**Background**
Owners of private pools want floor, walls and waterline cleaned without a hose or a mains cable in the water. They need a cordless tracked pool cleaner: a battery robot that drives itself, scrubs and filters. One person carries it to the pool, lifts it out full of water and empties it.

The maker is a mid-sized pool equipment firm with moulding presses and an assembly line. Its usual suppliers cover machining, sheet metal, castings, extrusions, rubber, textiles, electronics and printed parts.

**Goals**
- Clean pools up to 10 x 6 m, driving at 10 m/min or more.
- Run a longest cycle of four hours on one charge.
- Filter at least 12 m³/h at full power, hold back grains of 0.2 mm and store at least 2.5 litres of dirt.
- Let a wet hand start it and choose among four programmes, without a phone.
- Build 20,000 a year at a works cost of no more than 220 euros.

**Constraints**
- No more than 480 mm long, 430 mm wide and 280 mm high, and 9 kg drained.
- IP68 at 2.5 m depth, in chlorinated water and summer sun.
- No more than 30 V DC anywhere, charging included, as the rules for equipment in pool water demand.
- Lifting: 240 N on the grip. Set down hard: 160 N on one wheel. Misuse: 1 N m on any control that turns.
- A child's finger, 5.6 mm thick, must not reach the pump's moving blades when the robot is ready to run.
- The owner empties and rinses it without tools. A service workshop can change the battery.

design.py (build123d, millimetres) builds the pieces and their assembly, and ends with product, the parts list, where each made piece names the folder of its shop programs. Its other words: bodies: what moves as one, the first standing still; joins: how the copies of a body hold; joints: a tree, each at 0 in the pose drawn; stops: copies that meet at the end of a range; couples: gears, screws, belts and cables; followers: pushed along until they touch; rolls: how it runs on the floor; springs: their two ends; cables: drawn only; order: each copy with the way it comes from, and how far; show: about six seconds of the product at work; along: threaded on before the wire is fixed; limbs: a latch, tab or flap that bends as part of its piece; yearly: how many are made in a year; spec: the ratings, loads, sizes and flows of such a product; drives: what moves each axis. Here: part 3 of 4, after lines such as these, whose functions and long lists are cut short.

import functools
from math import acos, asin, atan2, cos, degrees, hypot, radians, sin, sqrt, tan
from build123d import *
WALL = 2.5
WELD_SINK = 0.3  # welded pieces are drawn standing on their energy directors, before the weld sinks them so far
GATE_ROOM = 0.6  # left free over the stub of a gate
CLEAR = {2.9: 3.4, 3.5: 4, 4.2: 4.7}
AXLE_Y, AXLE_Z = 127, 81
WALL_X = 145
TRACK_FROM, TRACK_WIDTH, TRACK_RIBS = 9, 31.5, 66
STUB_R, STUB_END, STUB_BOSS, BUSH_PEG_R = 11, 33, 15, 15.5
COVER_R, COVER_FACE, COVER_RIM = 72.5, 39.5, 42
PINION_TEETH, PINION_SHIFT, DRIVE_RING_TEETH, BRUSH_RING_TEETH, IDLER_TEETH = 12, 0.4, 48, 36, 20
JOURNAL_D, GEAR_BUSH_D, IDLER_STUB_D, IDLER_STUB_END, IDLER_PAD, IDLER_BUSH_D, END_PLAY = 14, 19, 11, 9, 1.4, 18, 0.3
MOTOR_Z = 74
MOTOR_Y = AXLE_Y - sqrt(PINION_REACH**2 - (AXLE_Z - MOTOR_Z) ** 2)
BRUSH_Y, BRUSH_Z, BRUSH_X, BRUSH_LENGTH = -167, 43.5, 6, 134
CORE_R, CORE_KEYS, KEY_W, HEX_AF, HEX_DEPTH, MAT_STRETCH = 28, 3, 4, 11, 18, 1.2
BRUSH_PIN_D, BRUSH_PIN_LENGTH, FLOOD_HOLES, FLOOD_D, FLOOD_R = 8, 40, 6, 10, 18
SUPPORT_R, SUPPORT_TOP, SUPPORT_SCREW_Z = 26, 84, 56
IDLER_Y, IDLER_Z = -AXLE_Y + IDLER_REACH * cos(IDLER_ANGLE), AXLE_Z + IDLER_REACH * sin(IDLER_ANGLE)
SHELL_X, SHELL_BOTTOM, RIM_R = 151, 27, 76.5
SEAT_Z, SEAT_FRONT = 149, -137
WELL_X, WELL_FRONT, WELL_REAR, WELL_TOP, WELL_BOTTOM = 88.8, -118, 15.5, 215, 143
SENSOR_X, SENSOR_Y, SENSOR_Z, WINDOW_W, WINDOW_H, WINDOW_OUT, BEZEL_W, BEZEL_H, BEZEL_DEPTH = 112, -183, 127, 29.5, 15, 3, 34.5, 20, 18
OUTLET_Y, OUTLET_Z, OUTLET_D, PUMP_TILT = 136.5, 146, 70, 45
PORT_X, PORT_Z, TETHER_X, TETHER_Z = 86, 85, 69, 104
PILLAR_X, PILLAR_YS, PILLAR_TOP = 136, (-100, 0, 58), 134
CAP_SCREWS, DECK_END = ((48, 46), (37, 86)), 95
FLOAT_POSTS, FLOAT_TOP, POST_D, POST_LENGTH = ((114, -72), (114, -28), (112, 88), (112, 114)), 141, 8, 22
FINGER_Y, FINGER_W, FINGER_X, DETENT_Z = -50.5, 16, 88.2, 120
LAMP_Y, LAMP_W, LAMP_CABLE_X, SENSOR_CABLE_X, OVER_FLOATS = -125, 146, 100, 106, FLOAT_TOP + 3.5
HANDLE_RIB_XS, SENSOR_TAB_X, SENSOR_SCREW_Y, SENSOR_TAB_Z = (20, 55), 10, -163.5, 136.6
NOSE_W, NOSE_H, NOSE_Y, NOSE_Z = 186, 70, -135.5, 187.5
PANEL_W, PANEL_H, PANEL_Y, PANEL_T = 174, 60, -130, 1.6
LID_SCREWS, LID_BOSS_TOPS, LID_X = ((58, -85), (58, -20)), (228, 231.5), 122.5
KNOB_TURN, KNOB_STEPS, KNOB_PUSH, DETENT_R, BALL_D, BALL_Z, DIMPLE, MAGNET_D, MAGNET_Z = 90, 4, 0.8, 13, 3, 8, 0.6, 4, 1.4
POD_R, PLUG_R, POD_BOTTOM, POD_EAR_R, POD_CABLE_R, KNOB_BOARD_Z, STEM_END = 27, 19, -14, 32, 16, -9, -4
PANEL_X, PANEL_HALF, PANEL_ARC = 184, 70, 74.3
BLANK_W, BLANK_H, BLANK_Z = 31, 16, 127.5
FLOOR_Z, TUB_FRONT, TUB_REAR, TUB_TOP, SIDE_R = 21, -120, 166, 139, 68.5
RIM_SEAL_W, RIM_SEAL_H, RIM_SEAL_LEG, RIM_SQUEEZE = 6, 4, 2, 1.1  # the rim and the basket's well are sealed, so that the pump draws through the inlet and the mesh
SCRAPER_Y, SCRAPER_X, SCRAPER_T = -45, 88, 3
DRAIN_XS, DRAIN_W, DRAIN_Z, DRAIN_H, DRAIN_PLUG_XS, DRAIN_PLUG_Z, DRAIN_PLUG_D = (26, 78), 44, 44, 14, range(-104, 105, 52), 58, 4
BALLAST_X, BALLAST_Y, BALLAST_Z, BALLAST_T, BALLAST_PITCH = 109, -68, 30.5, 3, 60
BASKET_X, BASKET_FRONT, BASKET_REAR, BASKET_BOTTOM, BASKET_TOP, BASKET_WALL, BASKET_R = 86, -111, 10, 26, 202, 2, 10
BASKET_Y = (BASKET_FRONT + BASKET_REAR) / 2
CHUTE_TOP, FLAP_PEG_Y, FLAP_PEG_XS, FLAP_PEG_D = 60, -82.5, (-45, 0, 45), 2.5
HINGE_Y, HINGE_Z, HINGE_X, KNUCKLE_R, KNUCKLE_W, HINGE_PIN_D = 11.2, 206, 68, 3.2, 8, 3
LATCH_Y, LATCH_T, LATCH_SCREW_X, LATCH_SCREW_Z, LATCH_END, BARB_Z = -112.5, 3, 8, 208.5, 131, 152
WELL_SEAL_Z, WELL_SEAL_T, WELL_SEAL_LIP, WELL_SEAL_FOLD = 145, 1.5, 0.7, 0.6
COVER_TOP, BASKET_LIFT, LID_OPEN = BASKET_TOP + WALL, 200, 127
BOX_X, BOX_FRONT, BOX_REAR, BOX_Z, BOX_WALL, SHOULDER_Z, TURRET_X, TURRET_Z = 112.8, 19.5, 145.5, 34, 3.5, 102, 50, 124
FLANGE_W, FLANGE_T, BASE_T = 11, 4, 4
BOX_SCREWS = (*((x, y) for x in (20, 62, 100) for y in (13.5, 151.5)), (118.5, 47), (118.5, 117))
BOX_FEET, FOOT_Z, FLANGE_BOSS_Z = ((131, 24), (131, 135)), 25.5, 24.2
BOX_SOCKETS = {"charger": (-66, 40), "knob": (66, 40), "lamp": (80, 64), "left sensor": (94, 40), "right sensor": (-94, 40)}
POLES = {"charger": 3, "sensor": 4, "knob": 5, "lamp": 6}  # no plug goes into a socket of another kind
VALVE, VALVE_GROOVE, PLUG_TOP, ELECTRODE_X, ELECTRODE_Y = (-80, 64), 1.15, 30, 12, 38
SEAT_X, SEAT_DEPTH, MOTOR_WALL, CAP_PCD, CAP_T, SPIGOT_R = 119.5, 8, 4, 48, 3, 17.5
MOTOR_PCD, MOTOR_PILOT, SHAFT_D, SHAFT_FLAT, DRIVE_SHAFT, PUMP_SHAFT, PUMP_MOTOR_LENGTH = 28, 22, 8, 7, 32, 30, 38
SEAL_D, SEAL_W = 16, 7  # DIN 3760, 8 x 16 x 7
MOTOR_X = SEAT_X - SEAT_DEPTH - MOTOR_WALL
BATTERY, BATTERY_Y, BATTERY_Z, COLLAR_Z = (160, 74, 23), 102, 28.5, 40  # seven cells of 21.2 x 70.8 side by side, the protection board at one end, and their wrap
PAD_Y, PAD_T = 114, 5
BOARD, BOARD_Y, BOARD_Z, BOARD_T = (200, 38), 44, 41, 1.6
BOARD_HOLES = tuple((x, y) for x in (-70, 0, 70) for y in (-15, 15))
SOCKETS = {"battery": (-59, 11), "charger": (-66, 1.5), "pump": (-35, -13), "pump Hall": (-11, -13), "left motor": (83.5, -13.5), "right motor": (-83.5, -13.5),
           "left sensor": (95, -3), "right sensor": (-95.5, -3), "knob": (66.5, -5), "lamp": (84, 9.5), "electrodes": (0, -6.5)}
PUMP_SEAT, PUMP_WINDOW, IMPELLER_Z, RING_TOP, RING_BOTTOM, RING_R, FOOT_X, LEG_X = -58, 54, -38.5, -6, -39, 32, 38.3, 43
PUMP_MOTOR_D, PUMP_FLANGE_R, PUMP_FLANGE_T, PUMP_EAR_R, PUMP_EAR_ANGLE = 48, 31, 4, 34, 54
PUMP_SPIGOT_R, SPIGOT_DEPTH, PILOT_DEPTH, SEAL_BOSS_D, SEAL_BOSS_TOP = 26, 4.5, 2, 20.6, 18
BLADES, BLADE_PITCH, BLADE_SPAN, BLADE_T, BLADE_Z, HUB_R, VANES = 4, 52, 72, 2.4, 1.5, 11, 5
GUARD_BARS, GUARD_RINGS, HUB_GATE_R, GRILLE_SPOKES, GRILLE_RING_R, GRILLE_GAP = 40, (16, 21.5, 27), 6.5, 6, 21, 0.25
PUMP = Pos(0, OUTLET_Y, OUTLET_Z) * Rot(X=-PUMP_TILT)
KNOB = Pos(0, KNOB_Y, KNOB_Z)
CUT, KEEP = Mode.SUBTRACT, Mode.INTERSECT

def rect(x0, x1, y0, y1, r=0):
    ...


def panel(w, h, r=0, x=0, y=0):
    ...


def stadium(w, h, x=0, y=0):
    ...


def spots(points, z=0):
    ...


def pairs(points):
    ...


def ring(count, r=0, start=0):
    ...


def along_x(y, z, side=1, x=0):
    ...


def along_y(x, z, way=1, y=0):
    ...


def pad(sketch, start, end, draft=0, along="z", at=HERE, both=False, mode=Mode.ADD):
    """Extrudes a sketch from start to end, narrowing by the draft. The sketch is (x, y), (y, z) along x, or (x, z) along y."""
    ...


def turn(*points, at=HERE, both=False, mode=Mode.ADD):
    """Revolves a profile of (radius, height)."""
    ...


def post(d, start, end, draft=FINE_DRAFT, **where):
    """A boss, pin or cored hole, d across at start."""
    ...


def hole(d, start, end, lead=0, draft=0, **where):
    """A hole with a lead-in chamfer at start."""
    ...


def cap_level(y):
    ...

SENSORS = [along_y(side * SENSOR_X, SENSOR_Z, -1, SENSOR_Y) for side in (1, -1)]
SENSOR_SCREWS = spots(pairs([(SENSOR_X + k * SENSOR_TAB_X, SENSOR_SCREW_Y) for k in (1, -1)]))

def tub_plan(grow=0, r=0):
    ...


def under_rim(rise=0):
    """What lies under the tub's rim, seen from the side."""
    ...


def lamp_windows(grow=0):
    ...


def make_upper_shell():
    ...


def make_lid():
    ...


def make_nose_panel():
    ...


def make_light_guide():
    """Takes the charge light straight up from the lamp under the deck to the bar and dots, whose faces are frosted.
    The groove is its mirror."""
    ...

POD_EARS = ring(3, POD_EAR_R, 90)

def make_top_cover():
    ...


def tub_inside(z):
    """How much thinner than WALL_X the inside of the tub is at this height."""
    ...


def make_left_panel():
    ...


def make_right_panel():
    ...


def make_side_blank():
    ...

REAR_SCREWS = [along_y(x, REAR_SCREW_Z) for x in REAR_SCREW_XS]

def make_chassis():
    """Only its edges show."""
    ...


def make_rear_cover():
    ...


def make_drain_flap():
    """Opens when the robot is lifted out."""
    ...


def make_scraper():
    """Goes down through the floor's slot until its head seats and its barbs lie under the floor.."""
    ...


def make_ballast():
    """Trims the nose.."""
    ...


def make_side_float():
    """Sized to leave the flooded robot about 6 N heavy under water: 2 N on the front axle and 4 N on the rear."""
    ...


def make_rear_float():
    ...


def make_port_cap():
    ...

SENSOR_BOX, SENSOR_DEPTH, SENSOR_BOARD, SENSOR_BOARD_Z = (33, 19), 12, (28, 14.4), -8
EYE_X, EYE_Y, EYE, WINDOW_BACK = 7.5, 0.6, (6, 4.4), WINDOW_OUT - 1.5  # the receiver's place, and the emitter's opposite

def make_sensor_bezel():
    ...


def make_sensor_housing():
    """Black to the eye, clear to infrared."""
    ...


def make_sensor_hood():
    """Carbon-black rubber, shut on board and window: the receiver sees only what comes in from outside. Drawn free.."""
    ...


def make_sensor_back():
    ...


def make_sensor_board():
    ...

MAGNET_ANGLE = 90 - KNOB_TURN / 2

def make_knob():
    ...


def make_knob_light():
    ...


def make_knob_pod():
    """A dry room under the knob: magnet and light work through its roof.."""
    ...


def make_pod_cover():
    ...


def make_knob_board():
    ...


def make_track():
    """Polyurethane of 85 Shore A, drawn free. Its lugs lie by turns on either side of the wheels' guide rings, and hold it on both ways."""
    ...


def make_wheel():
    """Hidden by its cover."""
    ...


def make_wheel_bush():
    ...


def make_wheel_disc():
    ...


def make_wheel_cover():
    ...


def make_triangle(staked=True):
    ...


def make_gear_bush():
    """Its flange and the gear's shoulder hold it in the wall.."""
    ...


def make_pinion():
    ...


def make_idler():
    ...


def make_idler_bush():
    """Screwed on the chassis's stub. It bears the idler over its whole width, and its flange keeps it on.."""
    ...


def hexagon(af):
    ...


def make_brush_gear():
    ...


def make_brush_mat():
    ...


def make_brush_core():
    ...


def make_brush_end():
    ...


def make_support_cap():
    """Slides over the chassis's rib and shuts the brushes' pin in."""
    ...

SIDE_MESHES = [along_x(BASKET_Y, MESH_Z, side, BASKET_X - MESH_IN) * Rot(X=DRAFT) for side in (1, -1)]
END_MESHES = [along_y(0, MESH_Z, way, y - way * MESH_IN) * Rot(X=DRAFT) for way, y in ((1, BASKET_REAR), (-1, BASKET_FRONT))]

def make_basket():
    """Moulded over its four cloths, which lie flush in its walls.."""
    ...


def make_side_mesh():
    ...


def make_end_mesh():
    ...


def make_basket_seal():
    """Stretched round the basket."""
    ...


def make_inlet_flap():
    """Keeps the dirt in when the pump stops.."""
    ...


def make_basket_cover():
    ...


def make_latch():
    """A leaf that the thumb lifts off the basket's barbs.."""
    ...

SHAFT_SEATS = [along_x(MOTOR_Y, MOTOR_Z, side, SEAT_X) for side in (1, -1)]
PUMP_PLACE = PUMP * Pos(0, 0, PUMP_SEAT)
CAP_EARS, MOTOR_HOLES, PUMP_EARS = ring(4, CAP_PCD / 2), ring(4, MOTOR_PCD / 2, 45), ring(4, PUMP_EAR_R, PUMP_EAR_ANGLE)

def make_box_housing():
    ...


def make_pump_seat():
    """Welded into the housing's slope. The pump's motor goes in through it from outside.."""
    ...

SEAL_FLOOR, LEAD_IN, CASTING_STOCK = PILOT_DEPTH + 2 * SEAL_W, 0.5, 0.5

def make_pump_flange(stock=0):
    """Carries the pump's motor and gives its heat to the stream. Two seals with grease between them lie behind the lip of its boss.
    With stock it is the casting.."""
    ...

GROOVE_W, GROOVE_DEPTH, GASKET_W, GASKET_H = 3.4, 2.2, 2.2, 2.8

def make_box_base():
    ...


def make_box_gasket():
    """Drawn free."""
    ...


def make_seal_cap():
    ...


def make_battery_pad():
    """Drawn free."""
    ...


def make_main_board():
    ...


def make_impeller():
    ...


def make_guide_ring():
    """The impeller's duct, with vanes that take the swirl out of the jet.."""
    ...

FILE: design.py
def make_outlet_grille():
    """It floats on its screw, and centres itself in the shell."""
    r, low = OUTLET_D / 2 - GRILLE_GAP, RING_TOP + 0.3
    with BuildPart() as grille:
        turn((RING_R, low), (r, low), (r - 0.1, 0.4), (r - 0.7, 1), (RING_R + 0.7, 1), (RING_R + 0.1, 0.4))
        turn((GRILLE_RING_R - 1.1, low), (GRILLE_RING_R + 1.1, low), (GRILLE_RING_R + 0.9, -0.4), (GRILLE_RING_R + 0.5, 0), (GRILLE_RING_R - 0.5, 0), (GRILLE_RING_R - 0.9, -0.4))
        turn((CLEAR[4.2] / 2, RING_TOP), (HUB_R - 0.5, RING_TOP), (HUB_R - 0.5, low), (HUB_R - 0.7, -0.4), (HUB_R - 1.1, 0), (HUB_R - 2.1, 0), (HUB_R - 2.5, -0.4), (HUB_R - 2.9, RING_TOP + WALL), (CLEAR[4.2] / 2, RING_TOP + WALL))
        pad(rect(HUB_R - 1.5, RING_R + 1, -1.1, 1.1), low, -0.5, 2, at=ring(GRILLE_SPOKES))
        turn((HUB_GATE_R - 1.8, RING_TOP), (HUB_GATE_R + 1.8, RING_TOP), (HUB_GATE_R + 1.5, RING_TOP + GATE_ROOM), (HUB_GATE_R - 1.5, RING_TOP + GATE_ROOM), mode=CUT)
    return grille.part


# ---------------------------------------------------------------- bought parts

def tapping_screw(d, length):
    head, height = {2.9: (5.5, 2.4), 3.5: (6.6, 2.9), 4.2: (8, 3.5)}[d]
    with BuildPart() as screw:
        turn((0, -length), (d / 10, -length), (d / 2, 0.8 * d - length), (d / 2, 0), (head / 2, 0), (head / 2, height * 0.58), (head / 3, height), (0, height))
        pad(panel(d, d / 4), height, height * 0.4, at=[Rot(), Rot(Z=90)], mode=CUT)
    return screw.part

def machine_screw():
    with BuildPart() as screw:
        turn((0, -8), (1.15, -8), (1.5, -7.65), (1.5, 0), (2.8, 0), (2.8, 1.1), (1.6, 2.4), (0, 2.4))
        pad(panel(2.8, 0.7), 2.4, 1, at=[Rot(), Rot(Z=90)], mode=CUT)
    return screw.part


def tube(bore, outside, length):
    with BuildPart() as part:
        turn((bore / 2, 0), (outside / 2, 0), (outside / 2, length), (bore / 2, length))
    return part.part


def dowel(d, length):
    with BuildPart() as pin:
        turn((0, 0), (d * 0.4, 0), (d / 2, d / 10), (d / 2, length - d / 10), (d * 0.4, length), (0, length))
    return pin.part


def magnet(d, height):
    with BuildPart() as disc:
        post(d, 0, height, 0)
    return disc.part


def nut(d, af, height):
    with BuildPart() as part:
        pad(hexagon(af), 0, height)
        hole(d, -1, height + 1)
    return part.part


def box_socket(poles):
    """M8 circular connector, IEC 61076-2-104, with an M12 panel thread."""
    with BuildPart() as socket:
        turn((0, -8), (6, -8), (6, 3), (4, 3), (4, 11), (0, 11))
        pad(hexagon(15), 0, 3)
        hole(1, 11, 6, at=ring(poles, 2))
    return socket.part


def relief_valve():
    with BuildPart() as valve:
        turn((2, -8), (6, -8), (6, 3), (6.5, 3), (6.5, 9), (5.5, 10), (0, 10), (0, 2), (2, 2))
        pad(hexagon(17) - stadium(0, 8), 0, 3)
        pad(stadium(0, 16) - stadium(0, 12), 0, VALVE_GROOVE, mode=CUT)
        pad(panel(3, 1.5, 0, 0, 5), 5, 7, along="x", at=ring(4), mode=CUT)
    return valve.part


def cable_plug():
    with BuildPart() as body:
        turn((4, 4), (5, 4), (5, 14), (4.5, 14), (4.5, 24), (3, PLUG_TOP), (0, PLUG_TOP), (0, 11), (4, 11))
    return body.part


def o_ring(bore, cord):
    with BuildPart() as part:
        Torus((bore + cord) / 2, cord / 2)
    return part.part


def ball(d):
    with BuildPart() as part:
        Sphere(d / 2)
    return part.part


def shaft_seal():
    with BuildPart() as seal:
        turn((SHAFT_D / 2 + 1, 0), (SEAL_D / 2 - 0.3, 0), (SEAL_D / 2 + 0.12, 1), (SEAL_D / 2 + 0.12, SEAL_W), (SEAL_D / 2 - 1.2, SEAL_W), (SEAL_D / 2 - 1.2, 1.5), (SHAFT_D / 2 + 1.6, 1.5), (SHAFT_D / 2 + 1.6, SEAL_W - 1),
             (SHAFT_D / 2 + 0.4, SEAL_W - 1), (SHAFT_D / 2 - 0.15, SEAL_W - 2), (SHAFT_D / 2 - 0.15, SEAL_W - 2.6), (SHAFT_D / 2 + 0.6, SEAL_W - 4))
    return seal.part


def motor_case(*steps):
    """Face with a 22 pilot and four M3 on a circle of 28; steps are (diameter, depth behind the face)."""
    side = [point for (d, end), start in zip(steps, (0, *(z for _, z in steps))) for point in ((d / 2, -start), (d / 2, -end))]
    with BuildPart() as case:
        turn((0, -12), (SHAFT_D / 2 + 0.03, -12), (SHAFT_D / 2 + 0.03, 1.8), (MOTOR_PILOT / 2 - 0.5, 1.8), (MOTOR_PILOT / 2, 1.3), (MOTOR_PILOT / 2, 0), *side, (0, -steps[-1][1]))
        hole(3, 0, -6, at=MOTOR_HOLES)
    return case.part


def motor_shaft(length, flat):
    with BuildPart() as shaft:
        turn((0, -11.9), (SHAFT_D / 2, -11.9), (SHAFT_D / 2, length - 0.5), (SHAFT_D / 2 - 0.5, length), (0, length))
        pad(rect(SHAFT_FLAT - SHAFT_D / 2, SHAFT_D, -SHAFT_D, SHAFT_D), length - flat, length + 1, mode=CUT)
        hole(3, length, length - 8)
    return shaft.part


def battery():
    with BuildPart() as pack:
        pad(panel(BATTERY[0], BATTERY[2], 8, 0, BATTERY[2] / 2), -BATTERY[1] / 2, BATTERY[1] / 2, along="y")
    return pack.part


SOCKET_BOOT = 26  # the moulded boot on its back ends so far behind the wall's face


def charging_socket():
    with BuildPart() as socket:
        turn((0, -SOCKET_BOOT), (3, -SOCKET_BOOT), (5, -14), (6, -14), (6, 0), (9.5, 0), (9.5, 2.5), (8, 2.5), (8, 8.5), (5, 8.5), (5, 1), (1, 1), (1, 7), (0, 7))
    return socket.part


def lamp():
    with BuildPart() as module:
        pad(panel(LAMP_W, 6, 2), 0, -7)
        for window in lamp_windows():
            pad(window, 0, 2)
    return module.part


def rim_seal():
    """As it sits on the tub's rim, before the shell's rib squeezes it."""
    with BuildPart() as wall:
        pad(tub_plan(-0.05) - tub_plan(-WALL), 0, TUB_TOP)
        pad(under_rim(), -SHELL_X, SHELL_X, along="x", mode=KEEP)
    with BuildPart() as seal:
        pad(tub_plan((RIM_SEAL_W - WALL) / 2, 1) - tub_plan(-(RIM_SEAL_W + WALL) / 2, 1), 0, TUB_TOP + RIM_SEAL_H)
        pad(under_rim(RIM_SEAL_H) - under_rim(-RIM_SEAL_LEG), -SHELL_X, SHELL_X, along="x", mode=KEEP)
        add(wall.part, mode=CUT)
    return seal.part


SPRING_SEAT, SPRING_D, SPRING_WIRE, SPRING_FREE, SPRING_COILS = -0.5, 3, 0.35, 9.5, 8
SPRING_LENGTH = BALL_Z - sqrt((BALL_D / 2) ** 2 - (SPRING_D / 2 - SPRING_WIRE) ** 2) - SPRING_SEAT


def make_detent_spring():
    return tube(SPRING_D - 2 * SPRING_WIRE, SPRING_D, SPRING_LENGTH)


# ---------------------------------------------------------------- places

def meshing(angle, teeth, centre, other_teeth, other):
    """The angle of a tooth of the other gear, when this one has a tooth at angle."""
    line = degrees(atan2(other[1] - centre[1], other[0] - centre[0]))
    return line + 180 + ((line - angle) * teeth / 360 + 0.5) * 360 / other_teeth


PINION_TURN = meshing(90, DRIVE_RING_TEETH, (AXLE_Y, AXLE_Z), PINION_TEETH, (MOTOR_Y, MOTOR_Z))
IDLER_TURN = meshing(90, BRUSH_RING_TEETH, (-AXLE_Y, AXLE_Z), IDLER_TEETH, (IDLER_Y, IDLER_Z))
BRUSH_LAG = 0.4  # within the backlash
BRUSH_TURN = meshing(IDLER_TURN, IDLER_TEETH, (IDLER_Y, IDLER_Z), PINION_TEETH, (BRUSH_Y, BRUSH_Z)) % (360 / PINION_TEETH) + 180 / PINION_TEETH - BRUSH_LAG
SIDES = {"left": 1, "right": -1}
UNDER = Rot(X=180)


def each_side(y, z, x=WALL_X, angle=None):
    return [along_x(y, z, side, x) * Rot(Z=0 if angle is None else 90 + side * (angle - 90)) for side in SIDES.values()]


def point(place, *local):
    return [round(v, 2) for v in (place * Pos(*local)).position]


if __name__ == "__main__":
    small, medium, large, m3 = tapping_screw(2.9, 9.5), tapping_screw(3.5, 13), tapping_screw(4.2, 16), machine_screw()
    washer, pin3 = tube(3.7, 11, 0.8), dowel(3, 16)
    axles = each_side(AXLE_Y, AXLE_Z) + each_side(-AXLE_Y, AXLE_Z)
    brushes, brush_gears = each_side(BRUSH_Y, BRUSH_Z, BRUSH_X, BRUSH_TURN), each_side(BRUSH_Y, BRUSH_Z, angle=BRUSH_TURN)
    idlers, drive_shafts = each_side(IDLER_Y, IDLER_Z, angle=IDLER_TURN), each_side(MOTOR_Y, MOTOR_Z, MOTOR_X, PINION_TURN)
    motors = [seat * Pos(0, 0, -SEAT_DEPTH - MOTOR_WALL) for seat in SHAFT_SEATS]
    pump_shaft, nose = PUMP_PLACE * Rot(Z=90), along_y(0, NOSE_Z, -1, PANEL_Y)
    sockets = {kind: spots((place for name, place in BOX_SOCKETS.items() if name.endswith(kind)), SHOULDER_Z) for kind in POLES}
    ballast = pairs(((BALLAST_X, BALLAST_Y),))
    floats = [[Pos(side * a[0], (a[1] + b[1]) / 2, FLOAT_TOP) * Rot(Z=90 - 90 * side) for side in SIDES.values()] for a, b in (FLOAT_POSTS[:2], FLOAT_POSTS[2:])]
    detents = [KNOB * tower for tower in ring(2, DETENT_R)]

    def copies(piece, places):
        return [place * piece for place in places]

    assembly = Compound(children=[
        Pos() * make_chassis(),  # Chassis-1
        Pos() * rim_seal(),  # Rim seal-1
        Pos() * make_upper_shell(),  # Upper shell-1
        Pos() * make_top_cover(),  # Top cover-1
        Pos() * make_lid(),  # Lid-1
        nose * make_nose_panel(),  # Nose panel-1
        nose * make_light_guide(),  # Light guide-1
        Pos() * make_left_panel(),  # Left side panel-1
        Pos() * make_right_panel(),  # Right side panel-1
        *copies(make_side_blank(), each_side(0, BLANK_Z, PANEL_X - 1.8)),  # Side blank
        Pos() * make_rear_cover(),  # Rear cover-1
        PUMP * make_outlet_grille(),  # Outlet grille-1
        Pos() * make_port_cap(),  # Port cap-1
        *copies(make_track(), each_side(0, AXLE_Z, WALL_X + TRACK_FROM)),  # Track
        *copies(make_wheel(), axles),  # Wheel
        *copies(make_wheel_bush(), axles),  # Wheel bush
        *copies(make_wheel_disc(), axles),  # Wheel disc
        *copies(large, [axle * Pos(0, 0, STUB_BOSS + WALL) for axle in axles]),  # Wheel screw
        *copies(make_wheel_cover(), axles),  # Wheel cover
        *copies(make_triangle(), [axle * Pos(0, 0, COVER_FACE) for axle in axles]),  # Wheel triangle
        *copies(make_pinion(), each_side(MOTOR_Y, MOTOR_Z, angle=PINION_TURN)),  # Drive pinion
        *copies(m3, each_side(MOTOR_Y, MOTOR_Z, MOTOR_X + DRIVE_SHAFT + WALL)),  # Pinion screw, nylon patch
        *copies(make_gear_bush(), each_side(MOTOR_Y, MOTOR_Z) + each_side(BRUSH_Y, BRUSH_Z)),  # Gear bush
        *copies(make_idler(), idlers),  # Idler gear
        *copies(make_idler_bush(), each_side(IDLER_Y, IDLER_Z)),  # Idler bush
        *copies(medium, [idler * Pos(0, 0, IDLER_STUB_END + WALL) for idler in idlers]),  # Idler screw
        *copies(make_brush_gear(), brush_gears),  # Brush gear
        *copies(medium, [brush * Pos(0, 0, BRUSH_LENGTH - HEX_DEPTH + WALL) for brush in brushes]),  # Brush screw
        *copies(make_brush_mat(), brushes),  # Brush mat
        *copies(make_brush_core(), brushes),  # Brush core
        *copies(make_brush_end(), brushes),  # Brush end cap
        along_x(BRUSH_Y, BRUSH_Z, x=-BRUSH_PIN_LENGTH / 2) * dowel(BRUSH_PIN_D, BRUSH_PIN_LENGTH),  # Brush pin-1
        Pos() * make_support_cap(),  # Support cap-1
        along_y(0, SUPPORT_SCREW_Z, -1, BRUSH_Y - WALL) * small,  # Support screw-1
        Pos() * make_box_housing(),  # Box housing-1
        PUMP_PLACE * make_pump_seat(),  # Pump seat-1
        Pos() * make_box_base(),  # Box base-1
        Pos(0, 0, BOX_Z - GROOVE_DEPTH) * make_box_gasket(),  # Box gasket-1
        *copies(medium, spots(pairs(BOX_SCREWS), BOX_Z + FLANGE_T)),  # Flange screw
        *copies(large, [foot * UNDER for foot in spots(pairs(BOX_FEET), FOOT_Z - WALL)]),  # Box screw
        *copies(motor_case((36, 36), (35, 70), (30, 80)), motors),  # Drive gearmotor
        *copies(motor_shaft(DRIVE_SHAFT, 15), drive_shafts),  # Gearmotor shaft
        PUMP_PLACE * motor_case((PUMP_MOTOR_D, PUMP_MOTOR_LENGTH)),  # Pump motor-1
        pump_shaft * motor_shaft(PUMP_SHAFT, 10.5),  # Pump shaft-1
        *copies(m3, [seat * place * Pos(0, 0, -SEAT_DEPTH) for seat in SHAFT_SEATS for place in MOTOR_HOLES]),  # Motor screw, nylon patch
        *copies(make_seal_cap(), SHAFT_SEATS),  # Seal cap
        *copies(o_ring(2 * SPIGOT_R, 2), [seat * Pos(0, 0, -1.7) for seat in SHAFT_SEATS]),  # Cap O-ring
        *copies(shaft_seal(), [seat * Pos(0, 0, CAP_T - SEAL_W) for seat in SHAFT_SEATS]),  # Shaft seal
        *copies(small, [seat * ear * Pos(0, 0, CAP_T) for seat in SHAFT_SEATS for ear in CAP_EARS]),  # Seal cap screw
        PUMP_PLACE * make_pump_flange(),  # Pump flange-1
        *copies(shaft_seal(), [PUMP_PLACE * Pos(0, 0, SEAL_FLOOR - k * SEAL_W) for k in (1, 2)]),  # Shaft seal
        *copies(m3, [PUMP_PLACE * place * Pos(0, 0, PUMP_FLANGE_T) for place in MOTOR_HOLES]),  # Pump motor screw
        PUMP_PLACE * Pos(0, 0, -1.7) * o_ring(2 * PUMP_SPIGOT_R, 2),  # Pump O-ring-1
        *copies(small, [PUMP_PLACE * ear * Pos(0, 0, CAP_T) for ear in PUMP_EARS]),  # Pump flange screw
        PUMP * Pos(0, 0, IMPELLER_Z) * Rot(Z=90) * make_impeller(),  # Impeller-1
        pump_shaft * Pos(0, 0, PUMP_SHAFT + WALL) * m3,  # Impeller screw, nylon patch-1
        PUMP * make_guide_ring(),  # Guide ring-1
        *copies(small, [PUMP * Pos(side * LEG_X, 0, PUMP_SEAT + WALL) for side in SIDES.values()]),  # Guide ring screw
        PUMP * Pos(0, 0, RING_TOP + WALL) * medium,  # Grille screw-1
        *copies(box_socket(POLES["charger"]), sockets["charger"]),  # Box socket for charger
        *copies(box_socket(POLES["sensor"]), sockets["sensor"]),  # Box socket for sensor
        *copies(box_socket(POLES["knob"]), sockets["knob"]),  # Box socket for knob
        *copies(box_socket(POLES["lamp"]), sockets["lamp"]),  # Box socket for lamp
        *copies(cable_plug(), sockets["charger"]),  # Cable plug for charger
        *copies(cable_plug(), sockets["sensor"]),  # Cable plug for sensor
        *copies(cable_plug(), sockets["knob"]),  # Cable plug for knob
        *copies(cable_plug(), sockets["lamp"]),  # Cable plug for lamp
        Pos(*VALVE, SHOULDER_Z) * relief_valve(),  # Relief valve-1
        Pos(*VALVE, SHOULDER_Z + VALVE_GROOVE / 2) * o_ring(12, 1.5),  # Valve O-ring-1
        *copies(nut(12, 15, 4), spots((*BOX_SOCKETS.values(), VALVE), SHOULDER_Z - BOX_WALL - 4)),  # Box socket nut
        *copies(pin3, spots(pairs(((ELECTRODE_X, ELECTRODE_Y),)), TURRET_Z - 8)),  # Water electrode
        Pos(0, BATTERY_Y, BATTERY_Z) * battery(),  # Battery-1
        Pos(0, PAD_Y, BATTERY_Z + BATTERY[2]) * make_battery_pad(),  # Battery pad-1
        Pos(0, BOARD_Y, BOARD_Z) * make_main_board(),  # Main board-1
        *copies(small, spots(((x, BOARD_Y + y) for x, y in BOARD_HOLES), BOARD_Z + BOARD_T)),  # Board screw
        along_y(PORT_X, PORT_Z, 1, TUB_REAR) * charging_socket(),  # Charging socket-1
        along_y(PORT_X, PORT_Z, -1, TUB_REAR - tub_inside(PORT_Z - 8)) * nut(12, 15, 4),  # Socket nut-1
        along_y(0, DRAIN_PLUG_Z, 1, TUB_REAR) * make_drain_flap(),  # Drain flap-1
        along_y(0, FLOOR_Z, -1, SCRAPER_Y) * make_scraper(),  # Scraper-1
        *copies(make_ballast(), spots(ballast, BALLAST_Z) + spots(ballast, BALLAST_Z + BALLAST_T)),  # Ballast plate
        *copies(medium, spots(((x, y + k * BALLAST_PITCH / 2) for x, y in ballast for k in (1, -1)), BALLAST_Z + 2 * BALLAST_T)),  # Ballast screw
        *copies(small, [place * Pos(0, 0, TUB_REAR + WALL) for place in REAR_SCREWS]),  # Rear cover screw
        *copies(large, [place * UNDER for place in spots(pairs([(PILLAR_X, y) for y in PILLAR_YS]), PILLAR_TOP - 3)]),  # Shell screw
        *copies(make_side_float(), floats[0]),  # Side float
        *copies(make_rear_float(), floats[1]),  # Rear float
        *copies(make_sensor_bezel(), SENSORS),  # Sensor bezel
        *copies(make_sensor_housing(), SENSORS),  # Sensor window
        *copies(make_sensor_hood(), [sensor * Pos(EYE_X, EYE_Y, SENSOR_BOARD_Z + BOARD_T) for sensor in SENSORS]),  # Sensor hood
        *copies(make_sensor_board(), [sensor * Pos(0, 0, SENSOR_BOARD_Z) for sensor in SENSORS]),  # Sensor board
        *copies(make_sensor_back(), [sensor * Pos(0, 0, -WELD_SINK) for sensor in SENSORS]),  # Sensor back
        *copies(small, [place * Pos(0, 0, SENSOR_TAB_Z - WALL) * UNDER for place in SENSOR_SCREWS]),  # Sensor screw
        Pos(0, LAMP_Y, SEAT_Z - WALL) * lamp(),  # Charge lamp-1
        *copies(medium, [Pos(x, y, cap_level(y) - 4) * UNDER for x, y in pairs(CAP_SCREWS)]),  # Top cover screw
        KNOB * make_knob(),  # Knob-1
        KNOB * make_knob_light(),  # Knob light ring-1
        KNOB * Rot(Z=MAGNET_ANGLE) * Pos(DETENT_R, 0, MAGNET_Z) * magnet(MAGNET_D, 2),  # Knob magnet-1
        KNOB * Pos(0, 0, STEM_END - 0.8) * washer,  # Knob washer-1
        KNOB * Pos(0, 0, STEM_END - 0.8) * UNDER * medium,  # Knob screw-1
        *copies(ball(BALL_D), [tower * Pos(0, 0, BALL_Z) for tower in detents]),  # Detent ball
        *copies(make_detent_spring(), [tower * Pos(0, 0, SPRING_SEAT) for tower in detents]),  # Detent spring
        KNOB * make_knob_pod(),  # Knob pod-1
        KNOB * Pos(0, 0, KNOB_BOARD_Z) * make_knob_board(),  # Knob board-1
        KNOB * Pos(0, 0, -WELD_SINK) * make_pod_cover(),  # Pod cover-1
        *copies(small, [KNOB * ear * Pos(0, 0, POD_BOTTOM) * UNDER for ear in POD_EARS]),  # Pod screw
        Pos() * make_basket(),  # Basket-1
        *copies(make_side_mesh(), SIDE_MESHES),  # Side filter mesh
        *copies(make_end_mesh(), END_MESHES),  # End filter mesh
        Pos(0, 0, WELL_SEAL_Z) * make_basket_seal(),  # Basket seal-1
        Pos(0, FLAP_PEG_Y, CHUTE_TOP) * make_inlet_flap(),  # Inlet flap-1
        Pos() * make_basket_cover(),  # Basket cover-1
        *copies(pin3, each_side(HINGE_Y, HINGE_Z, HINGE_X - 16)),  # Hinge pin
        along_y(0, LATCH_SCREW_Z, -1, LATCH_Y) * make_latch(),  # Latch-1
        *copies(small, [along_y(side * LATCH_SCREW_X, LATCH_SCREW_Z, -1, LATCH_Y - LATCH_T) for side in SIDES.values()]),  # Latch screw
        *copies(medium, [place * UNDER for place in spots(pairs(LID_SCREWS), BASKET_TOP)]),  # Lid screw
    ])


# ---------------------------------------------------------------- the product

def all_of(name, count, first=1):
    return [f"{name}-{k}" for k in range(first, first + count)]


def made(folder, material, finish, **more):
    return {"folder": folder, "material": material, "finish": finish, **more}


def put(copies, way=None, travel=None, **more):
    return {"put": [copies] if isinstance(copies, str) else copies, **({"from": way, "travel": travel} if way else {}), **more}


def tapped(holes, depth):
    return [{"male": False, "d": 3, "pitch": 0.5, "from": point(place, 0, 0, 0), "to": point(place, 0, 0, -depth)} for place in holes]


def thread(male, d, pitch, start, end):
    return [{"male": male, "d": d, "pitch": pitch, "from": [0, 0, start], "to": [0, 0, end]}]


PALE, BLACK, DARK, RUBBER, WHITE, BOARD_GREEN = "#d2d2d2 plastic", "#08080a plastic", "#1e1e20 plastic", "#232323 rubber", "#eeeee6 plastic", "#1a6b3a plastic"
A4 = {"material": "stainless steel 316", "finish": "stainless steel"}
GEARMOTOR = {"bought": "DC motor with planetary gear, 36 mm, 24 V 12 W, 50:1, 96 rpm, 0.5 N m, Hall encoder, suppression capacitors", "finish": "zinc steel"}
PUMP_MOTOR = {"bought": "brushless motor 48 mm, 24 V 70 W, 3000 rpm, 0.2 N m, two ball bearings, Hall sensors", "finish": "black paint"}
UP, DOWN, AHEAD, BEHIND, OUT = [0, 0, 1], [0, 0, -1], [0, -1, 0], [0, 1, 0], {"left": [1, 0, 0], "right": [-1, 0, 0]}
JET = [0, sin(radians(PUMP_TILT)), cos(radians(PUMP_TILT))]
DRIVE_RATIO = DRIVE_RING_TEETH / PINION_TEETH
AMPS = {3: 4, 4: 4, 5: 3, 6: 1.5}  # of an M8 connector, by its poles

PIECES = {
    "Chassis": made("chassis", "ABS", DARK),
    "Upper shell": made("upper_shell", "ASA", PALE),
    "Top cover": made("top_cover", "PC-ABS", BLACK),
    "Lid": made("lid", "PC-ABS", BLACK),
    "Nose panel": made("nose_panel", "PC", "#020203 plastic"),
    "Light guide": made("light_guide", "PC", "#4466a8 plastic"),
    "Left side panel": made("left_panel", "ASA", PALE),
    "Right side panel": made("right_panel", "ASA", PALE),
    "Side blank": made("side_blank", "ASA", PALE),
    "Rear cover": made("rear_cover", "ASA", DARK),
    "Outlet grille": made("outlet_grille", "ASA", PALE),
    "Port cap": made("port_cap", "silicone", "#d2d2d2 rubber"),
    "Track": made("track", "TPU", RUBBER),
    "Wheel": made("wheel", "acetal (POM)", DARK),
    "Wheel bush": made("wheel_bush", "HDPE", WHITE),
    "Wheel disc": made("wheel_disc", "HDPE", WHITE),
    "Wheel cover": made("wheel_cover", "ASA", PALE),
    "Wheel triangle": made("triangle", "ASA", "#1f3560 plastic", set=True),
    "Drive pinion": made("pinion", "PA6-GF30", WHITE),
    "Gear bush": made("gear_bush", "HDPE", WHITE),
    "Idler gear": made("idler", "PA6-GF30", WHITE),
    "Idler bush": made("idler_bush", "HDPE", WHITE),
    "Brush gear": made("brush_gear", "acetal (POM)", WHITE),
    "Brush mat": made("brush_mat", "TPE", "#1c1c1c rubber"),
    "Brush core": made("brush_core", "ABS", DARK),
    "Brush end cap": made("brush_end", "acetal (POM)", DARK),
    "Support cap": made("support_cap", "acetal (POM)", PALE),
    "Box housing": made("box_housing", "PC-ABS V0", "#2c2c2e plastic"),
    "Pump seat": made("pump_seat", "PC-ABS V0", "#2c2c2e plastic"),
    "Box base": made("box_base", "PC-ABS V0", "#2c2c2e plastic"),
    "Box gasket": made("box_gasket", "silicone", "#b5502c rubber"),
    "Seal cap": made("seal_cap", "PP-GF30", WHITE),
    "Pump flange": made("pump_flange", "stainless steel 316", "stainless steel"),
    "Impeller": made("impeller", "PP-GF30", DARK),
    "Guide ring": made("guide_ring", "ABS", PALE),
    "Battery pad": made("battery_pad", "foam", "#404040 rubber"),
    "Main board": made("main_board", "FR4", BOARD_GREEN),
    "Drain flap": made("drain_flap", "rubber EPDM", RUBBER),
    "Scraper": made("scraper", "TPE", RUBBER),
    "Ballast plate": made("ballast", "stainless steel 316", "stainless steel"),
    "Side float": made("side_float", "foam", "#e8e8e0 plastic"),  # closed-cell polypropylene foam
    "Rear float": made("rear_float", "foam", "#e8e8e0 plastic"),  # closed-cell polypropylene foam
    "Sensor window": made("sensor_housing", "PC", BLACK),
    "Sensor hood": made("sensor_hood", "rubber EPDM", RUBBER),
    "Sensor board": made("sensor_board", "FR4", BOARD_GREEN),
    "Sensor bezel": made("sensor_bezel", "ASA", PALE),
    "Sensor back": made("sensor_back", "PC", BLACK),
    "Knob": made("knob", "ASA", BLACK),
    "Knob light ring": made("knob_light", "PC", "#3f7fc8 plastic"),
    "Detent spring": made("detent_spring", "stainless spring steel 301", "stainless steel"),
    "Knob pod": made("knob_pod", "PC", "clear"),
    "Knob board": made("knob_board", "FR4", BOARD_GREEN),
    "Pod cover": made("pod_cover", "PC", BLACK),
    "Basket": made("basket", "PP", "#3a3d42 plastic"),
    "Side filter mesh": made("side_mesh", "PP", WHITE, flexible=True),
    "End filter mesh": made("end_mesh", "PP", WHITE, flexible=True),
    "Basket seal": made("basket_seal", "rubber EPDM", RUBBER),
    "Inlet flap": made("inlet_flap", "silicone", "#c8ccd0 rubber"),
    "Basket cover": made("basket_cover", "PP", "#3a3d42 plastic"),
    "Latch": made("latch", "acetal (POM)", "#3f7fc8 plastic"),
    "Drive gearmotor": {**GEARMOTOR, "grams": 380, "threads": tapped(MOTOR_HOLES, 6)},
    "Gearmotor shaft": {**GEARMOTOR, **A4, "grams": 16, "threads": thread(False, 3, 0.5, DRIVE_SHAFT, DRIVE_SHAFT - 8)},
    "Pump motor": {**PUMP_MOTOR, "grams": 330, "threads": tapped(MOTOR_HOLES, 6)},
    "Pump shaft": {**PUMP_MOTOR, **A4, "grams": 14, "threads": thread(False, 3, 0.5, PUMP_SHAFT, PUMP_SHAFT - 8)},
    "Battery": {"bought": "lithium-ion battery pack 7S1P 21700, 25.6 V 5 Ah, 127.8 Wh, with protection board and thermistor", "finish": "#2a62b0 plastic", "grams": 560},
    "Shaft seal": {"bought": "twin-lip shaft seal DIN 3760 8x16x7", "material": "rubber FKM", "finish": "#5a3a28 rubber", "grams": 2},
    "Cap O-ring": {"bought": "ORING 35x2", "material": "rubber EPDM"},
    "Pump O-ring": {"bought": "ORING 52x2", "material": "rubber EPDM"},
    "Valve O-ring": {"bought": "ORING 12x1.5", "material": "rubber EPDM"},
    "Rim seal": {"bought": "self-adhesive EPDM sponge edge seal, U section 6 x 6 for a 2.5 mm edge, 1.2 m", "material": "foam", "finish": RUBBER, "grams": 14},
    **{f"Box socket for {kind}": {"bought": f"sealed M8 panel connector, {poles}-pole, 30 V {AMPS[poles]} A, IP68, M12x1.5 with O-ring and leads", **A4, "grams": 14,
                                  "threads": thread(True, 12, 1.5, 0, -8) + thread(True, 8, 1, 3, 11)} for kind, poles in POLES.items()},
    **{f"Cable plug for {kind}": {"bought": f"moulded M8 cable plug, {poles}-pole, 30 V {AMPS[poles]} A, IP68, with strain relief", "finish": DARK, "grams": 6,
                                  "threads": thread(False, 8, 1, 4, 11)} for kind, poles in POLES.items()},
    "Relief valve": {"bought": "one-way pressure relief valve for battery cases M12x1.5, opens at 0.3 bar, IP68 to 10 m", **A4, "grams": 13, "threads": thread(True, 12, 1.5, 0, -8)},
    "Box socket nut": {"bought": "gland lock nut M12x1.5", "material": "PA6", "finish": DARK, "grams": 1, "threads": thread(False, 12, 1.5, 0, 4)},
    "Charging socket": {"bought": "sealed 2-pole DC charging socket M12, IP68, 30 V 5 A, with O-ring, its back overmoulded on the cable", "finish": DARK, "grams": 10, "threads": thread(True, 12, 1.5, 0, -14)},
    "Socket nut": {"bought": "gland lock nut M12x1.5", "material": "PA6", "finish": DARK, "grams": 1, "threads": thread(False, 12, 1.5, 0, 4)},
    "Charge lamp": {"bought": "potted LED strip module, blue, 5 V 0.6 W, IP68", "material": "PC", "finish": WHITE, "grams": 9},
    "Knob magnet": {"bought": "MAGNET 4x2"},  # epoxy-coated for the pool
    "Detent ball": {"bought": "BALL 3", **A4},
    "Brush pin": {"bought": "ISO2338 8x40", **A4},
    "Water electrode": {"bought": "ISO2338 3x16", **A4},
    "Hinge pin": {"bought": "half-length grooved pin ISO 8745 3x16", **A4, "grams": 0.9},  # its grooves swell it to 3.2 in the basket; drawn plain
    "Knob washer": {"bought": "washer DIN 9021 3.7x11x0.8", **A4, "grams": 0.5},
    "Pump motor screw": {"bought": "pan head sealing screw M3x8 with O-ring under the head and nylon patch", **A4, "grams": 0.7, "threads": thread(True, 3, 0.5, 0, -8)},
    **{f"{name} screw, nylon patch": {"bought": "ISO7045 M3x8", **A4} for name in ("Pinion", "Motor", "Impeller")},
    **{f"{name} screw": {"bought": "TAPPING 2.9x9.5", **A4} for name in ("Support", "Seal cap", "Pump flange", "Guide ring", "Board", "Rear cover", "Pod", "Latch", "Sensor")},
    **{f"{name} screw": {"bought": "TAPPING 3.5x13", **A4} for name in ("Idler", "Brush", "Flange", "Grille", "Ballast", "Top cover", "Knob", "Lid")},
    **{f"{name} screw": {"bought": "TAPPING 4.2x16", **A4} for name in ("Wheel", "Box", "Shell")},
}

BODIES = {
    "frame": ["Chassis-1"],
    "impeller": ["Impeller-1", "Pump shaft-1", "Impeller screw, nylon patch-1"],
    "knob": ["Knob-1", "Knob light ring-1", "Knob magnet-1", "Knob washer-1", "Knob screw-1"],
    "basket": ["Basket-1", "Basket seal-1", "Inlet flap-1", *all_of("Side filter mesh", 2), *all_of("End filter mesh", 2), *all_of("Hinge pin", 2)],
    "lid": ["Lid-1", "Nose panel-1", "Light guide-1", "Basket cover-1", "Latch-1", *all_of("Latch screw", 2), *all_of("Lid screw", 4)],
}
JOINTS = [
    {"name": "impeller", "type": "hinge", "on": "frame", "moves": "impeller", "at": point(PUMP, 0, 0, IMPELLER_Z), "axis": JET},
    {"name": "knob", "type": "turn-slide", "on": "frame", "moves": "knob", "at": point(KNOB, 0, 0, 0), "axis": UP, "range": {"turn": [0, KNOB_TURN], "slide": [-KNOB_PUSH, 0]}, "holds_by": ["Detent ball-1", "Knob-1"]},
    {"name": "basket", "type": "slide", "on": "frame", "moves": "basket", "at": [0, BASKET_Y, BASKET_BOTTOM], "axis": UP, "range": [0, BASKET_LIFT], "comes_out": True},
    {"name": "lid", "type": "hinge", "on": "basket", "moves": "lid", "at": [0, HINGE_Y, HINGE_Z], "axis": [-1, 0, 0], "range": [0, LID_OPEN], "after": {"basket": BASKET_LIFT, "latch": 2.5}, "holds_by": "hand"},
]
JOINS = [
    ["Nose panel-1", "Lid-1", "glue"], ["Light guide-1", "Nose panel-1", "glue"], ["Knob light ring-1", "Knob-1", "glue"], ["Knob magnet-1", "Knob-1", "glue"], ["Pod cover-1", "Knob pod-1", "weld"],
    ["Pump seat-1", "Box housing-1", "weld"], ["Rim seal-1", "Chassis-1", "glue"], ["Basket seal-1", "Basket-1", "press"],
    ["Charge lamp-1", "Upper shell-1", "glue"], ["Battery pad-1", "Battery-1", "glue"], ["Port cap-1", "Charging socket-1", "press"], ["Drain flap-1", "Chassis-1", "snap"], ["Scraper-1", "Chassis-1", "snap"], ["Inlet flap-1", "Basket-1", "snap"],
    *([seal, cap, "press"] for seal, cap in zip(all_of("Shaft seal", 4), all_of("Seal cap", 2) + 2 * ["Pump flange-1"])),
    *([bush, "Chassis-1", "press"] for bush in all_of("Gear bush", 4)),
    *([f"Wheel cover-{k}", f"Wheel-{k}", "snap"] for k in range(1, 5)),
    *([f"Wheel triangle-{k}", f"Wheel cover-{k}", "stake"] for k in range(1, 5)),
]
COUPLES, FOLLOWERS, SPRINGS, LIMBS, DRIVES = [], [], [], [], [{"joint": "impeller", "by": ["Pump motor-1", "Pump shaft-1"], "rated": 0.2, "peak": 0.38, "speed": 18000, "brake": False}]
for k, (name, side) in enumerate(SIDES.items(), 1):
    turning = {
        "rear wheel": ((AXLE_Y, AXLE_Z), [f"Wheel-{k}", f"Wheel cover-{k}", f"Wheel triangle-{k}"]),
        "front wheel": ((-AXLE_Y, AXLE_Z), [f"Wheel-{k + 2}", f"Wheel cover-{k + 2}", f"Wheel triangle-{k + 2}"]),
        "pinion": ((MOTOR_Y, MOTOR_Z), [f"Drive pinion-{k}", f"Gearmotor shaft-{k}", f"Pinion screw, nylon patch-{k}"]),
        "idler": ((IDLER_Y, IDLER_Z), [f"Idler gear-{k}"]),
        "brush": ((BRUSH_Y, BRUSH_Z), [f"{piece}-{k}" for piece in ("Brush core", "Brush mat", "Brush end cap", "Brush gear", "Brush screw")]),
    }
    for axis, (centre, members) in turning.items():
        BODIES[f"{name} {axis}"] = members
        JOINTS.append({"name": f"{name} {axis}", "type": "hinge", "on": "frame", "moves": f"{name} {axis}", "at": [side * (WALL_X + 10), *centre], "axis": [1, 0, 0]})
    COUPLES += [
        {"follows": f"{name} pinion", "drive": f"{name} rear wheel", "ratio": -DRIVE_RATIO, "between": [f"Drive pinion-{k}", f"Wheel-{k}"]},
        {"follows": f"{name} front wheel", "drive": f"{name} rear wheel", "between": [f"Wheel-{k + 2}", f"Wheel-{k}"], "belt": f"Track-{k}"},
        {"follows": f"{name} idler", "drive": f"{name} front wheel", "ratio": -BRUSH_RING_TEETH / IDLER_TEETH, "between": [f"Idler gear-{k}", f"Wheel-{k + 2}"]},
        {"follows": f"{name} brush", "drive": f"{name} idler", "ratio": -IDLER_TEETH / PINION_TEETH, "between": [f"Brush gear-{k}", f"Idler gear-{k}"]},
    ]
    DRIVES.append({"joint": f"{name} rear wheel", "by": [f"Drive gearmotor-{k}", f"Gearmotor shaft-{k}"], "rated": 1.8, "peak": 4, "speed": 144, "brake": False})
    JOINS += [
        [f"{name.title()} side panel-1", "Chassis-1", "snap"], [f"Side blank-{k}", f"{name.title()} side panel-1", "glue"], [f"Brush mat-{k}", f"Brush core-{k}", "press"],
        [f"Brush end cap-{k}", f"Brush core-{k}", "press"], [f"Side float-{k}", "Upper shell-1", "press"], [f"Rear float-{k}", "Upper shell-1", "press"],
        [f"Sensor bezel-{k}", "Upper shell-1", "glue"], [f"Sensor back-{k}", f"Sensor window-{k}", "weld"], [f"Sensor hood-{k}", f"Sensor window-{k}", "press"],
        ["Basket-1", f"Side filter mesh-{k}", "overmould"], ["Basket-1", f"End filter mesh-{k}", "overmould"],
        [f"Hinge pin-{k}", "Basket-1", "press"], [f"Water electrode-{k}", "Box housing-1", "glue"],
    ]
    BODIES[f"detent {k}"] = [f"Detent ball-{k}"]
    JOINTS.append({"name": f"detent {k}", "type": "slide", "on": "frame", "moves": f"detent {k}", "at": point(KNOB, side * DETENT_R, 0, BALL_Z), "axis": UP, "range": [-DIMPLE - KNOB_PUSH, 0]})
    FOLLOWERS.append({"joint": f"detent {k}", "between": [f"Detent ball-{k}", "Knob-1"], "toward": 1})
    SPRINGS.append({"copy": f"Detent spring-{k}", "from": ["frame", point(KNOB, side * DETENT_R, 0, SPRING_SEAT)], "to": [f"detent {k}", point(KNOB, side * DETENT_R, 0, SPRING_SEAT + SPRING_LENGTH)]})
    LIMBS.append({"name": f"{name} finger", "of": "Upper shell-1", "box": [[side * FINGER_X - 4, FINGER_Y - FINGER_W, DETENT_Z - 8], [side * FINGER_X + 4, FINGER_Y + FINGER_W, WELL_BOTTOM - 1]],
                  "at": [side * (FINGER_X + 1), FINGER_Y, WELL_BOTTOM - 1], "axis": [0, -side, 0], "range": [0, 3]})
    FOLLOWERS.append({"joint": f"{name} finger", "between": [f"{name} finger", "Basket-1"], "toward": -1})
LIMBS += [
    {"name": "latch", "of": "Latch-1", "box": [[-15, -80, -1], [15, -7, 5]], "at": [0, LATCH_Y - LATCH_T, LATCH_SCREW_Z - 7], "axis": [-1, 0, 0], "range": [0, 2.5], "after": {"basket": BASKET_LIFT}},
    {"name": "inlet flap", "of": "Inlet flap-1", "box": [[-65, 4, -1], [65, 30, 2]], "at": [0, FLAP_PEG_Y + 4, CHUTE_TOP + 1], "axis": [1, 0, 0], "range": [0, 70]},
    {"name": "drain flap", "of": "Drain flap-1", "box": [[-115, -30, -1], [115, -5, 2]], "at": [0, TUB_REAR + 1.5, DRAIN_PLUG_Z - 5], "axis": [1, 0, 0], "range": [0, 20]},
]


def both(name, step, first=1, count=1):
    """A step for the left copies, and one for the right."""
    return [put(all_of(name, count, first + k * count), way, step) for k, way in enumerate(OUT.values())]


def on_axles(name, travel):
    return [put([f"{name}-{k}", f"{name}-{k + 2}"], way, travel) for k, way in enumerate(OUT.values(), 1)]


def at_box(name):
    """The sockets or plugs of all kinds."""
    return [copy for kind in POLES for copy in all_of(f"{name} for {kind}", sum(lead.endswith(kind) for lead in BOX_SOCKETS))]


AGAINST_JET = [-v for v in JET]
HOUSING_STEPS = [
    put("Box housing-1"), put("Pump seat-1", JET, 10), put(all_of("Water electrode", 2), UP, 20), put(at_box("Box socket"), UP, 15), put("@valve", UP, 15), put(all_of("Box socket nut", 6), DOWN, 80),
    *(put([f"Drive gearmotor-{k}", f"Gearmotor shaft-{k}"], path=[[-side * (DRIVE_SHAFT + 2), 0, 0], [0, 0, -80]]) for k, side in enumerate(SIDES.values(), 1)),
    *(step for k, way in enumerate(OUT.values()) for step in (
        put(all_of("Motor screw, nylon patch", 4, 4 * k + 1), way, 30), put(f"Cap O-ring-{k + 1}", way, 30), put(f"Seal cap-{k + 1}", way, 35), put(f"Shaft seal-{k + 1}", way, 35), put(all_of("Seal cap screw", 4, 4 * k + 1), way, 20))),
    put("@pump drive", JET, 50), put(all_of("Pump flange screw", 4), JET, 20),
]
ORDER = [
    {"group": "pump drive", "steps": [
        put("Pump flange-1"), put("Shaft seal-3", AGAINST_JET, 25), put("Shaft seal-4", AGAINST_JET, 18), put("Pump O-ring-1", AGAINST_JET, 8), put(["Pump motor-1", "Pump shaft-1"], AGAINST_JET, 40),
        put(all_of("Pump motor screw", 4), JET, 20)]},
    {"group": "valve", "steps": [put("Relief valve-1"), put("Valve O-ring-1", DOWN, 10)]},
    {"group": "housing", "steps": HOUSING_STEPS},
    {"group": "motor box", "steps": [
        put("Box base-1"), put("Battery-1", UP, 30), put("Battery pad-1", UP, 10), put("Main board-1", UP, 20), put(all_of("Board screw", 6), UP, 15), put("Box gasket-1", UP, 30), put("@housing", UP, 60),
        put(all_of("Flange screw", 16), UP, 20), put("Impeller-1", JET, 20), put("Impeller screw, nylon patch-1", JET, 30), put("Guide ring-1", JET, 45), put(all_of("Guide ring screw", 2), JET, 60)]},
    *({"group": f"brush {k}", "steps": [put(f"Brush core-{k}"), put(f"Brush end cap-{k}", [-side, 0, 0], 25), put(f"Brush mat-{k}", [side, 0, 0], 140)]} for k, side in enumerate(SIDES.values(), 1)),
    *({"group": f"idler {k}", "steps": [put(f"Idler bush-{k}"), put(f"Idler gear-{k}", [-side, 0, 0], 15)]} for k, side in enumerate(SIDES.values(), 1)),
    {"group": "rollers", "steps": [put("@brush 1"), put("Brush pin-1", OUT["right"], 25), put("@brush 2", OUT["right"], 25)]},
    {"group": "pod", "steps": [put("Knob pod-1"), put("Knob board-1", DOWN, 15), put("Pod cover-1", DOWN, 15)]},
    {"group": "knob", "steps": [put("Knob-1"), put("Knob light ring-1", DOWN, 25), put("Knob magnet-1", DOWN, 10)]},
    {"group": "top", "steps": [
        put("Top cover-1"), put("@pod", DOWN, 40), put(all_of("Pod screw", 3), DOWN, 20), put(all_of("Detent spring", 2), UP, 15), put(all_of("Detent ball", 2), UP, 10), put("@knob", UP, 20),
        put("Knob washer-1", DOWN, 20), put("Knob screw-1", DOWN, 30)]},
    *({"group": f"sensor {k}", "steps": [put(f"Sensor window-{k}"), put(f"Sensor hood-{k}", BEHIND, 18), put(f"Sensor board-{k}", BEHIND, 15), put(f"Sensor back-{k}", BEHIND, 10)]} for k in (1, 2)),
    {"group": "shell", "steps": [
        put("Upper shell-1"), put(all_of("Sensor bezel", 2), AHEAD, 25), *(put(f"@sensor {k}", path=[[0, 4, 0], [0, 0, -115]]) for k in (1, 2)), put(all_of("Sensor screw", 4), DOWN, 15),
        put("Charge lamp-1", DOWN, 130), put("@top", UP, 20), put(all_of("Top cover screw", 4), DOWN, 30),
        put(all_of("Side float", 2) + all_of("Rear float", 2), DOWN, 130)]},
    *({"group": f"cover {k}", "steps": [put(f"Wheel cover-{k}"), put(f"Wheel triangle-{k}", OUT["left" if k % 2 else "right"], 10)]} for k in range(1, 5)),
    *({"group": f"{name} panel", "steps": [put(f"{name.title()} side panel-1"), put(f"Side blank-{k}", way, 10)]} for k, (name, way) in enumerate(OUT.items(), 1)),
    {"group": "lid", "steps": [put("Lid-1"), put("Nose panel-1", AHEAD, 15), put("Light guide-1", path=[[0, 8, 0], [0, 0, -60]])]},
    {"group": "hood", "steps": [
        put("Basket cover-1"), put("Latch-1", AHEAD, 10), put(all_of("Latch screw", 2), AHEAD, 15), put("@lid", UP, 70), put(all_of("Lid screw", 4), DOWN, 20)]},
    {"group": "basket", "steps": [
        put(all_of("Side filter mesh", 2) + all_of("End filter mesh", 2)), put("Basket-1", DOWN, 180), put("Basket seal-1", DOWN, 125), put("Inlet flap-1", UP, 150), put("@hood", UP, 80), *both("Hinge pin", 17)]},
    put("Chassis-1"), put("Scraper-1", UP, 160), put("Drain flap-1", BEHIND, 10), put("Rear cover-1", BEHIND, 15), put(all_of("Rear cover screw", 3), BEHIND, 15),
    put(all_of("Ballast plate", 2), UP, 130), put(all_of("Ballast plate", 2, 3), UP, 130), put(all_of("Ballast screw", 4), UP, 20),
    put("@motor box", UP, 140), *both("Gear bush", 15), *both("Drive pinion", 50), put(all_of("Box screw", 4), DOWN, 20),  # the pinions' journals have set the box in line
    put("Charging socket-1", BEHIND, 30), put("Socket nut-1", path=[[0, -SOCKET_BOOT, 0], [0, 0, 70]]), put("Rim seal-1", UP, 45),
    put("@rollers", AHEAD, 80), put("Support cap-1", AHEAD, 60), put("Support screw-1", AHEAD, 50),
    put(at_box("Cable plug"), UP, 45),  # in plain view, while the shell stands beside the tub on its slack cables
    put("@shell", UP, 180), put(all_of("Shell screw", 6), DOWN, 135), put("Outlet grille-1", JET, 15), put("Grille screw-1", JET, 20),
    put("Port cap-1", BEHIND, 25),
    *both("Gear bush", 15, 3), *both("Pinion screw, nylon patch", 40), *both("Brush gear", 45), *both("Brush screw", 55),
    *(put(f"@idler {k}", way, 20) for k, way in enumerate(OUT.values(), 1)), *both("Idler screw", 20),
    *on_axles("Wheel bush", 40), *on_axles("Wheel", 40), *on_axles("Wheel disc", 25), *on_axles("Wheel screw", 40), *both("Track", 40),
    *(put(f"@{name} panel", way, 50) for name, way in OUT.items()), *(put(f"@cover {k}", OUT["left" if k % 2 else "right"], 25) for k in range(1, 5)),
    put("@basket", UP, 215),
]


def cable(d, *corners, finish="black rubber"):
    """Straight runs between the corners, joined by bends of three and a half diameters."""
    corners = [Vector(corner) for corner in corners]
    ways = [(b - a).normalized() for a, b in zip(corners, corners[1:])]
    stations = [(corners[0], ways[0])]
    for corner, before, after in zip(corners[1:], ways, ways[1:]):
        reach = 3.5 * d * tan(radians(before.get_angle(after) / 2))
        stations += [(corner - before * reach, before), (corner + after * reach, after)]
    stations.append((corners[-1], ways[-1]))
    return {"d": d, "finish": finish, "through": [["frame", [round(v, 2) for v in place], [round(v, 3) for v in way]] for place, way in stations]}


def plug(name, top, aside=0):
    """The last two corners of a cable: over its socket on the main board, and in it."""
    x, y = SOCKETS[name]
    return (x + aside, BOARD_Y + y, top), (x + aside, BOARD_Y + y, BOARD_Z + BOARD_T + 5.5)


def into_box(name, d, *corners, top):
    """A cable that ends in its plug on the box, and the socket's leads from there to the main board."""
    x, y = BOX_SOCKETS[name]
    return [cable(d, *corners, (x, y, top), (x, y, SHOULDER_Z + PLUG_TOP)), cable(2.5, (x, y, SHOULDER_Z - 8), (x, y, SHOULDER_Z - 15), *plug(name, 68), finish="grey rubber")]


BATTERY_FRONT, PUMP_END = BATTERY_Y - BATTERY[1] / 2, PUMP_SEAT - PUMP_MOTOR_LENGTH
# Rails. Battery: 25.6 V (21 to 29.4), 10 A fuse. An MCP1792 gives the knob its standby 3.3 V, 0.1 A; asleep it takes about 0.1 mA.
#   A P-channel load switch, which the knob or the charger turns on, feeds the three motor drivers and a TPS5430 for 5 V, 1 A.
#   5 V feeds the charge lamp and an AMS1117 for 3.3 V, 0.5 A: controller, gyroscope, leak sensor, encoders and wall sensors.
#   Charger: 29.4 V, 2 A from the socket, through a diode and the fuse to the pack's protection board. The controller reads its voltage, lights the lamp and keeps the drives off.
# Track motors: a DRV8871 each, limited to 1 A, which is 4 N m at the wheel; six cores with the Hall encoder. They have no brakes.
# Pump: three BTN8982 half bridges, 6 A peak; three cores of 0.75 mm2, and five for its Hall sensors.
# Knob: five cores, for standby supply, a serial line and power-on. Wall sensors: four cores each, pulse and signal. Lamp: two cores on a MOSFET. Water electrodes: a wire each.
# The knob is the power button: a push opens the load switch, which cuts all drives
# The shell's four cables have 250 mm to spare, in loops tied under the tower, and the leads inside the box 120 mm; they are drawn taut
CABLES = [
    cable(2.2, (-36, BATTERY_FRONT, 48), (-36, 56, 48), (-36, 56, 68), *plug("battery", 68, -2), finish="red rubber"),
    cable(2.2, (-40, BATTERY_FRONT, 48), (-40, 56, 48), (-40, 56, 64), *plug("battery", 64, 2)),
    *into_box("charger", 4, (PORT_X, TUB_REAR - SOCKET_BOOT, PORT_Z), (PORT_X, 128, PORT_Z), (55.5, 118, 100), (55.5, 85, 135), (30, 55, 147), top=147),
    *into_box("knob", 3.5, point(KNOB, 0, -POD_CABLE_R, KNOB_BOARD_Z), point(KNOB, 0, -POD_CABLE_R, -45), top=165),
    *into_box("lamp", 3, (LAMP_W / 2, LAMP_Y, OVER_FLOATS), (LAMP_CABLE_X, LAMP_Y - 11, OVER_FLOATS), (LAMP_CABLE_X, -5, OVER_FLOATS), (LAMP_CABLE_X, 24, 152), top=152),
    cable(3, point(PUMP, -12, -12, PUMP_END), point(PUMP, -12, -12, PUMP_END - 24), *plug("pump", 68)),
    cable(2, point(PUMP, 6, -12, PUMP_END), point(PUMP, 6, -12, PUMP_END - 28), *plug("pump Hall", 63), finish="grey rubber"),
]
for name, side in SIDES.items():
    electrode = (side * ELECTRODE_X, ELECTRODE_Y)
    CABLES += [
        *into_box(f"{name} sensor", 3, point(SENSORS[side < 0], 0, 0, SENSOR_BOARD_Z), (side * SENSOR_X, -153, SENSOR_Z), (side * SENSOR_CABLE_X, -136, OVER_FLOATS), (side * SENSOR_CABLE_X, 20, OVER_FLOATS),
                  top=OVER_FLOATS),
        cable(3, (side * 33, MOTOR_Y - 15, MOTOR_Z), (side * 33, BOARD_Y + SOCKETS[f"{name} motor"][1], MOTOR_Z), *plug(f"{name} motor", MOTOR_Z)),
        cable(1.2, (*electrode, TURRET_Z - 8), (*electrode, 106), (14 + side, 29, 92), (14 + side, 29, 72), *plug("electrodes", 58, side), finish="yellow rubber"),
    ]
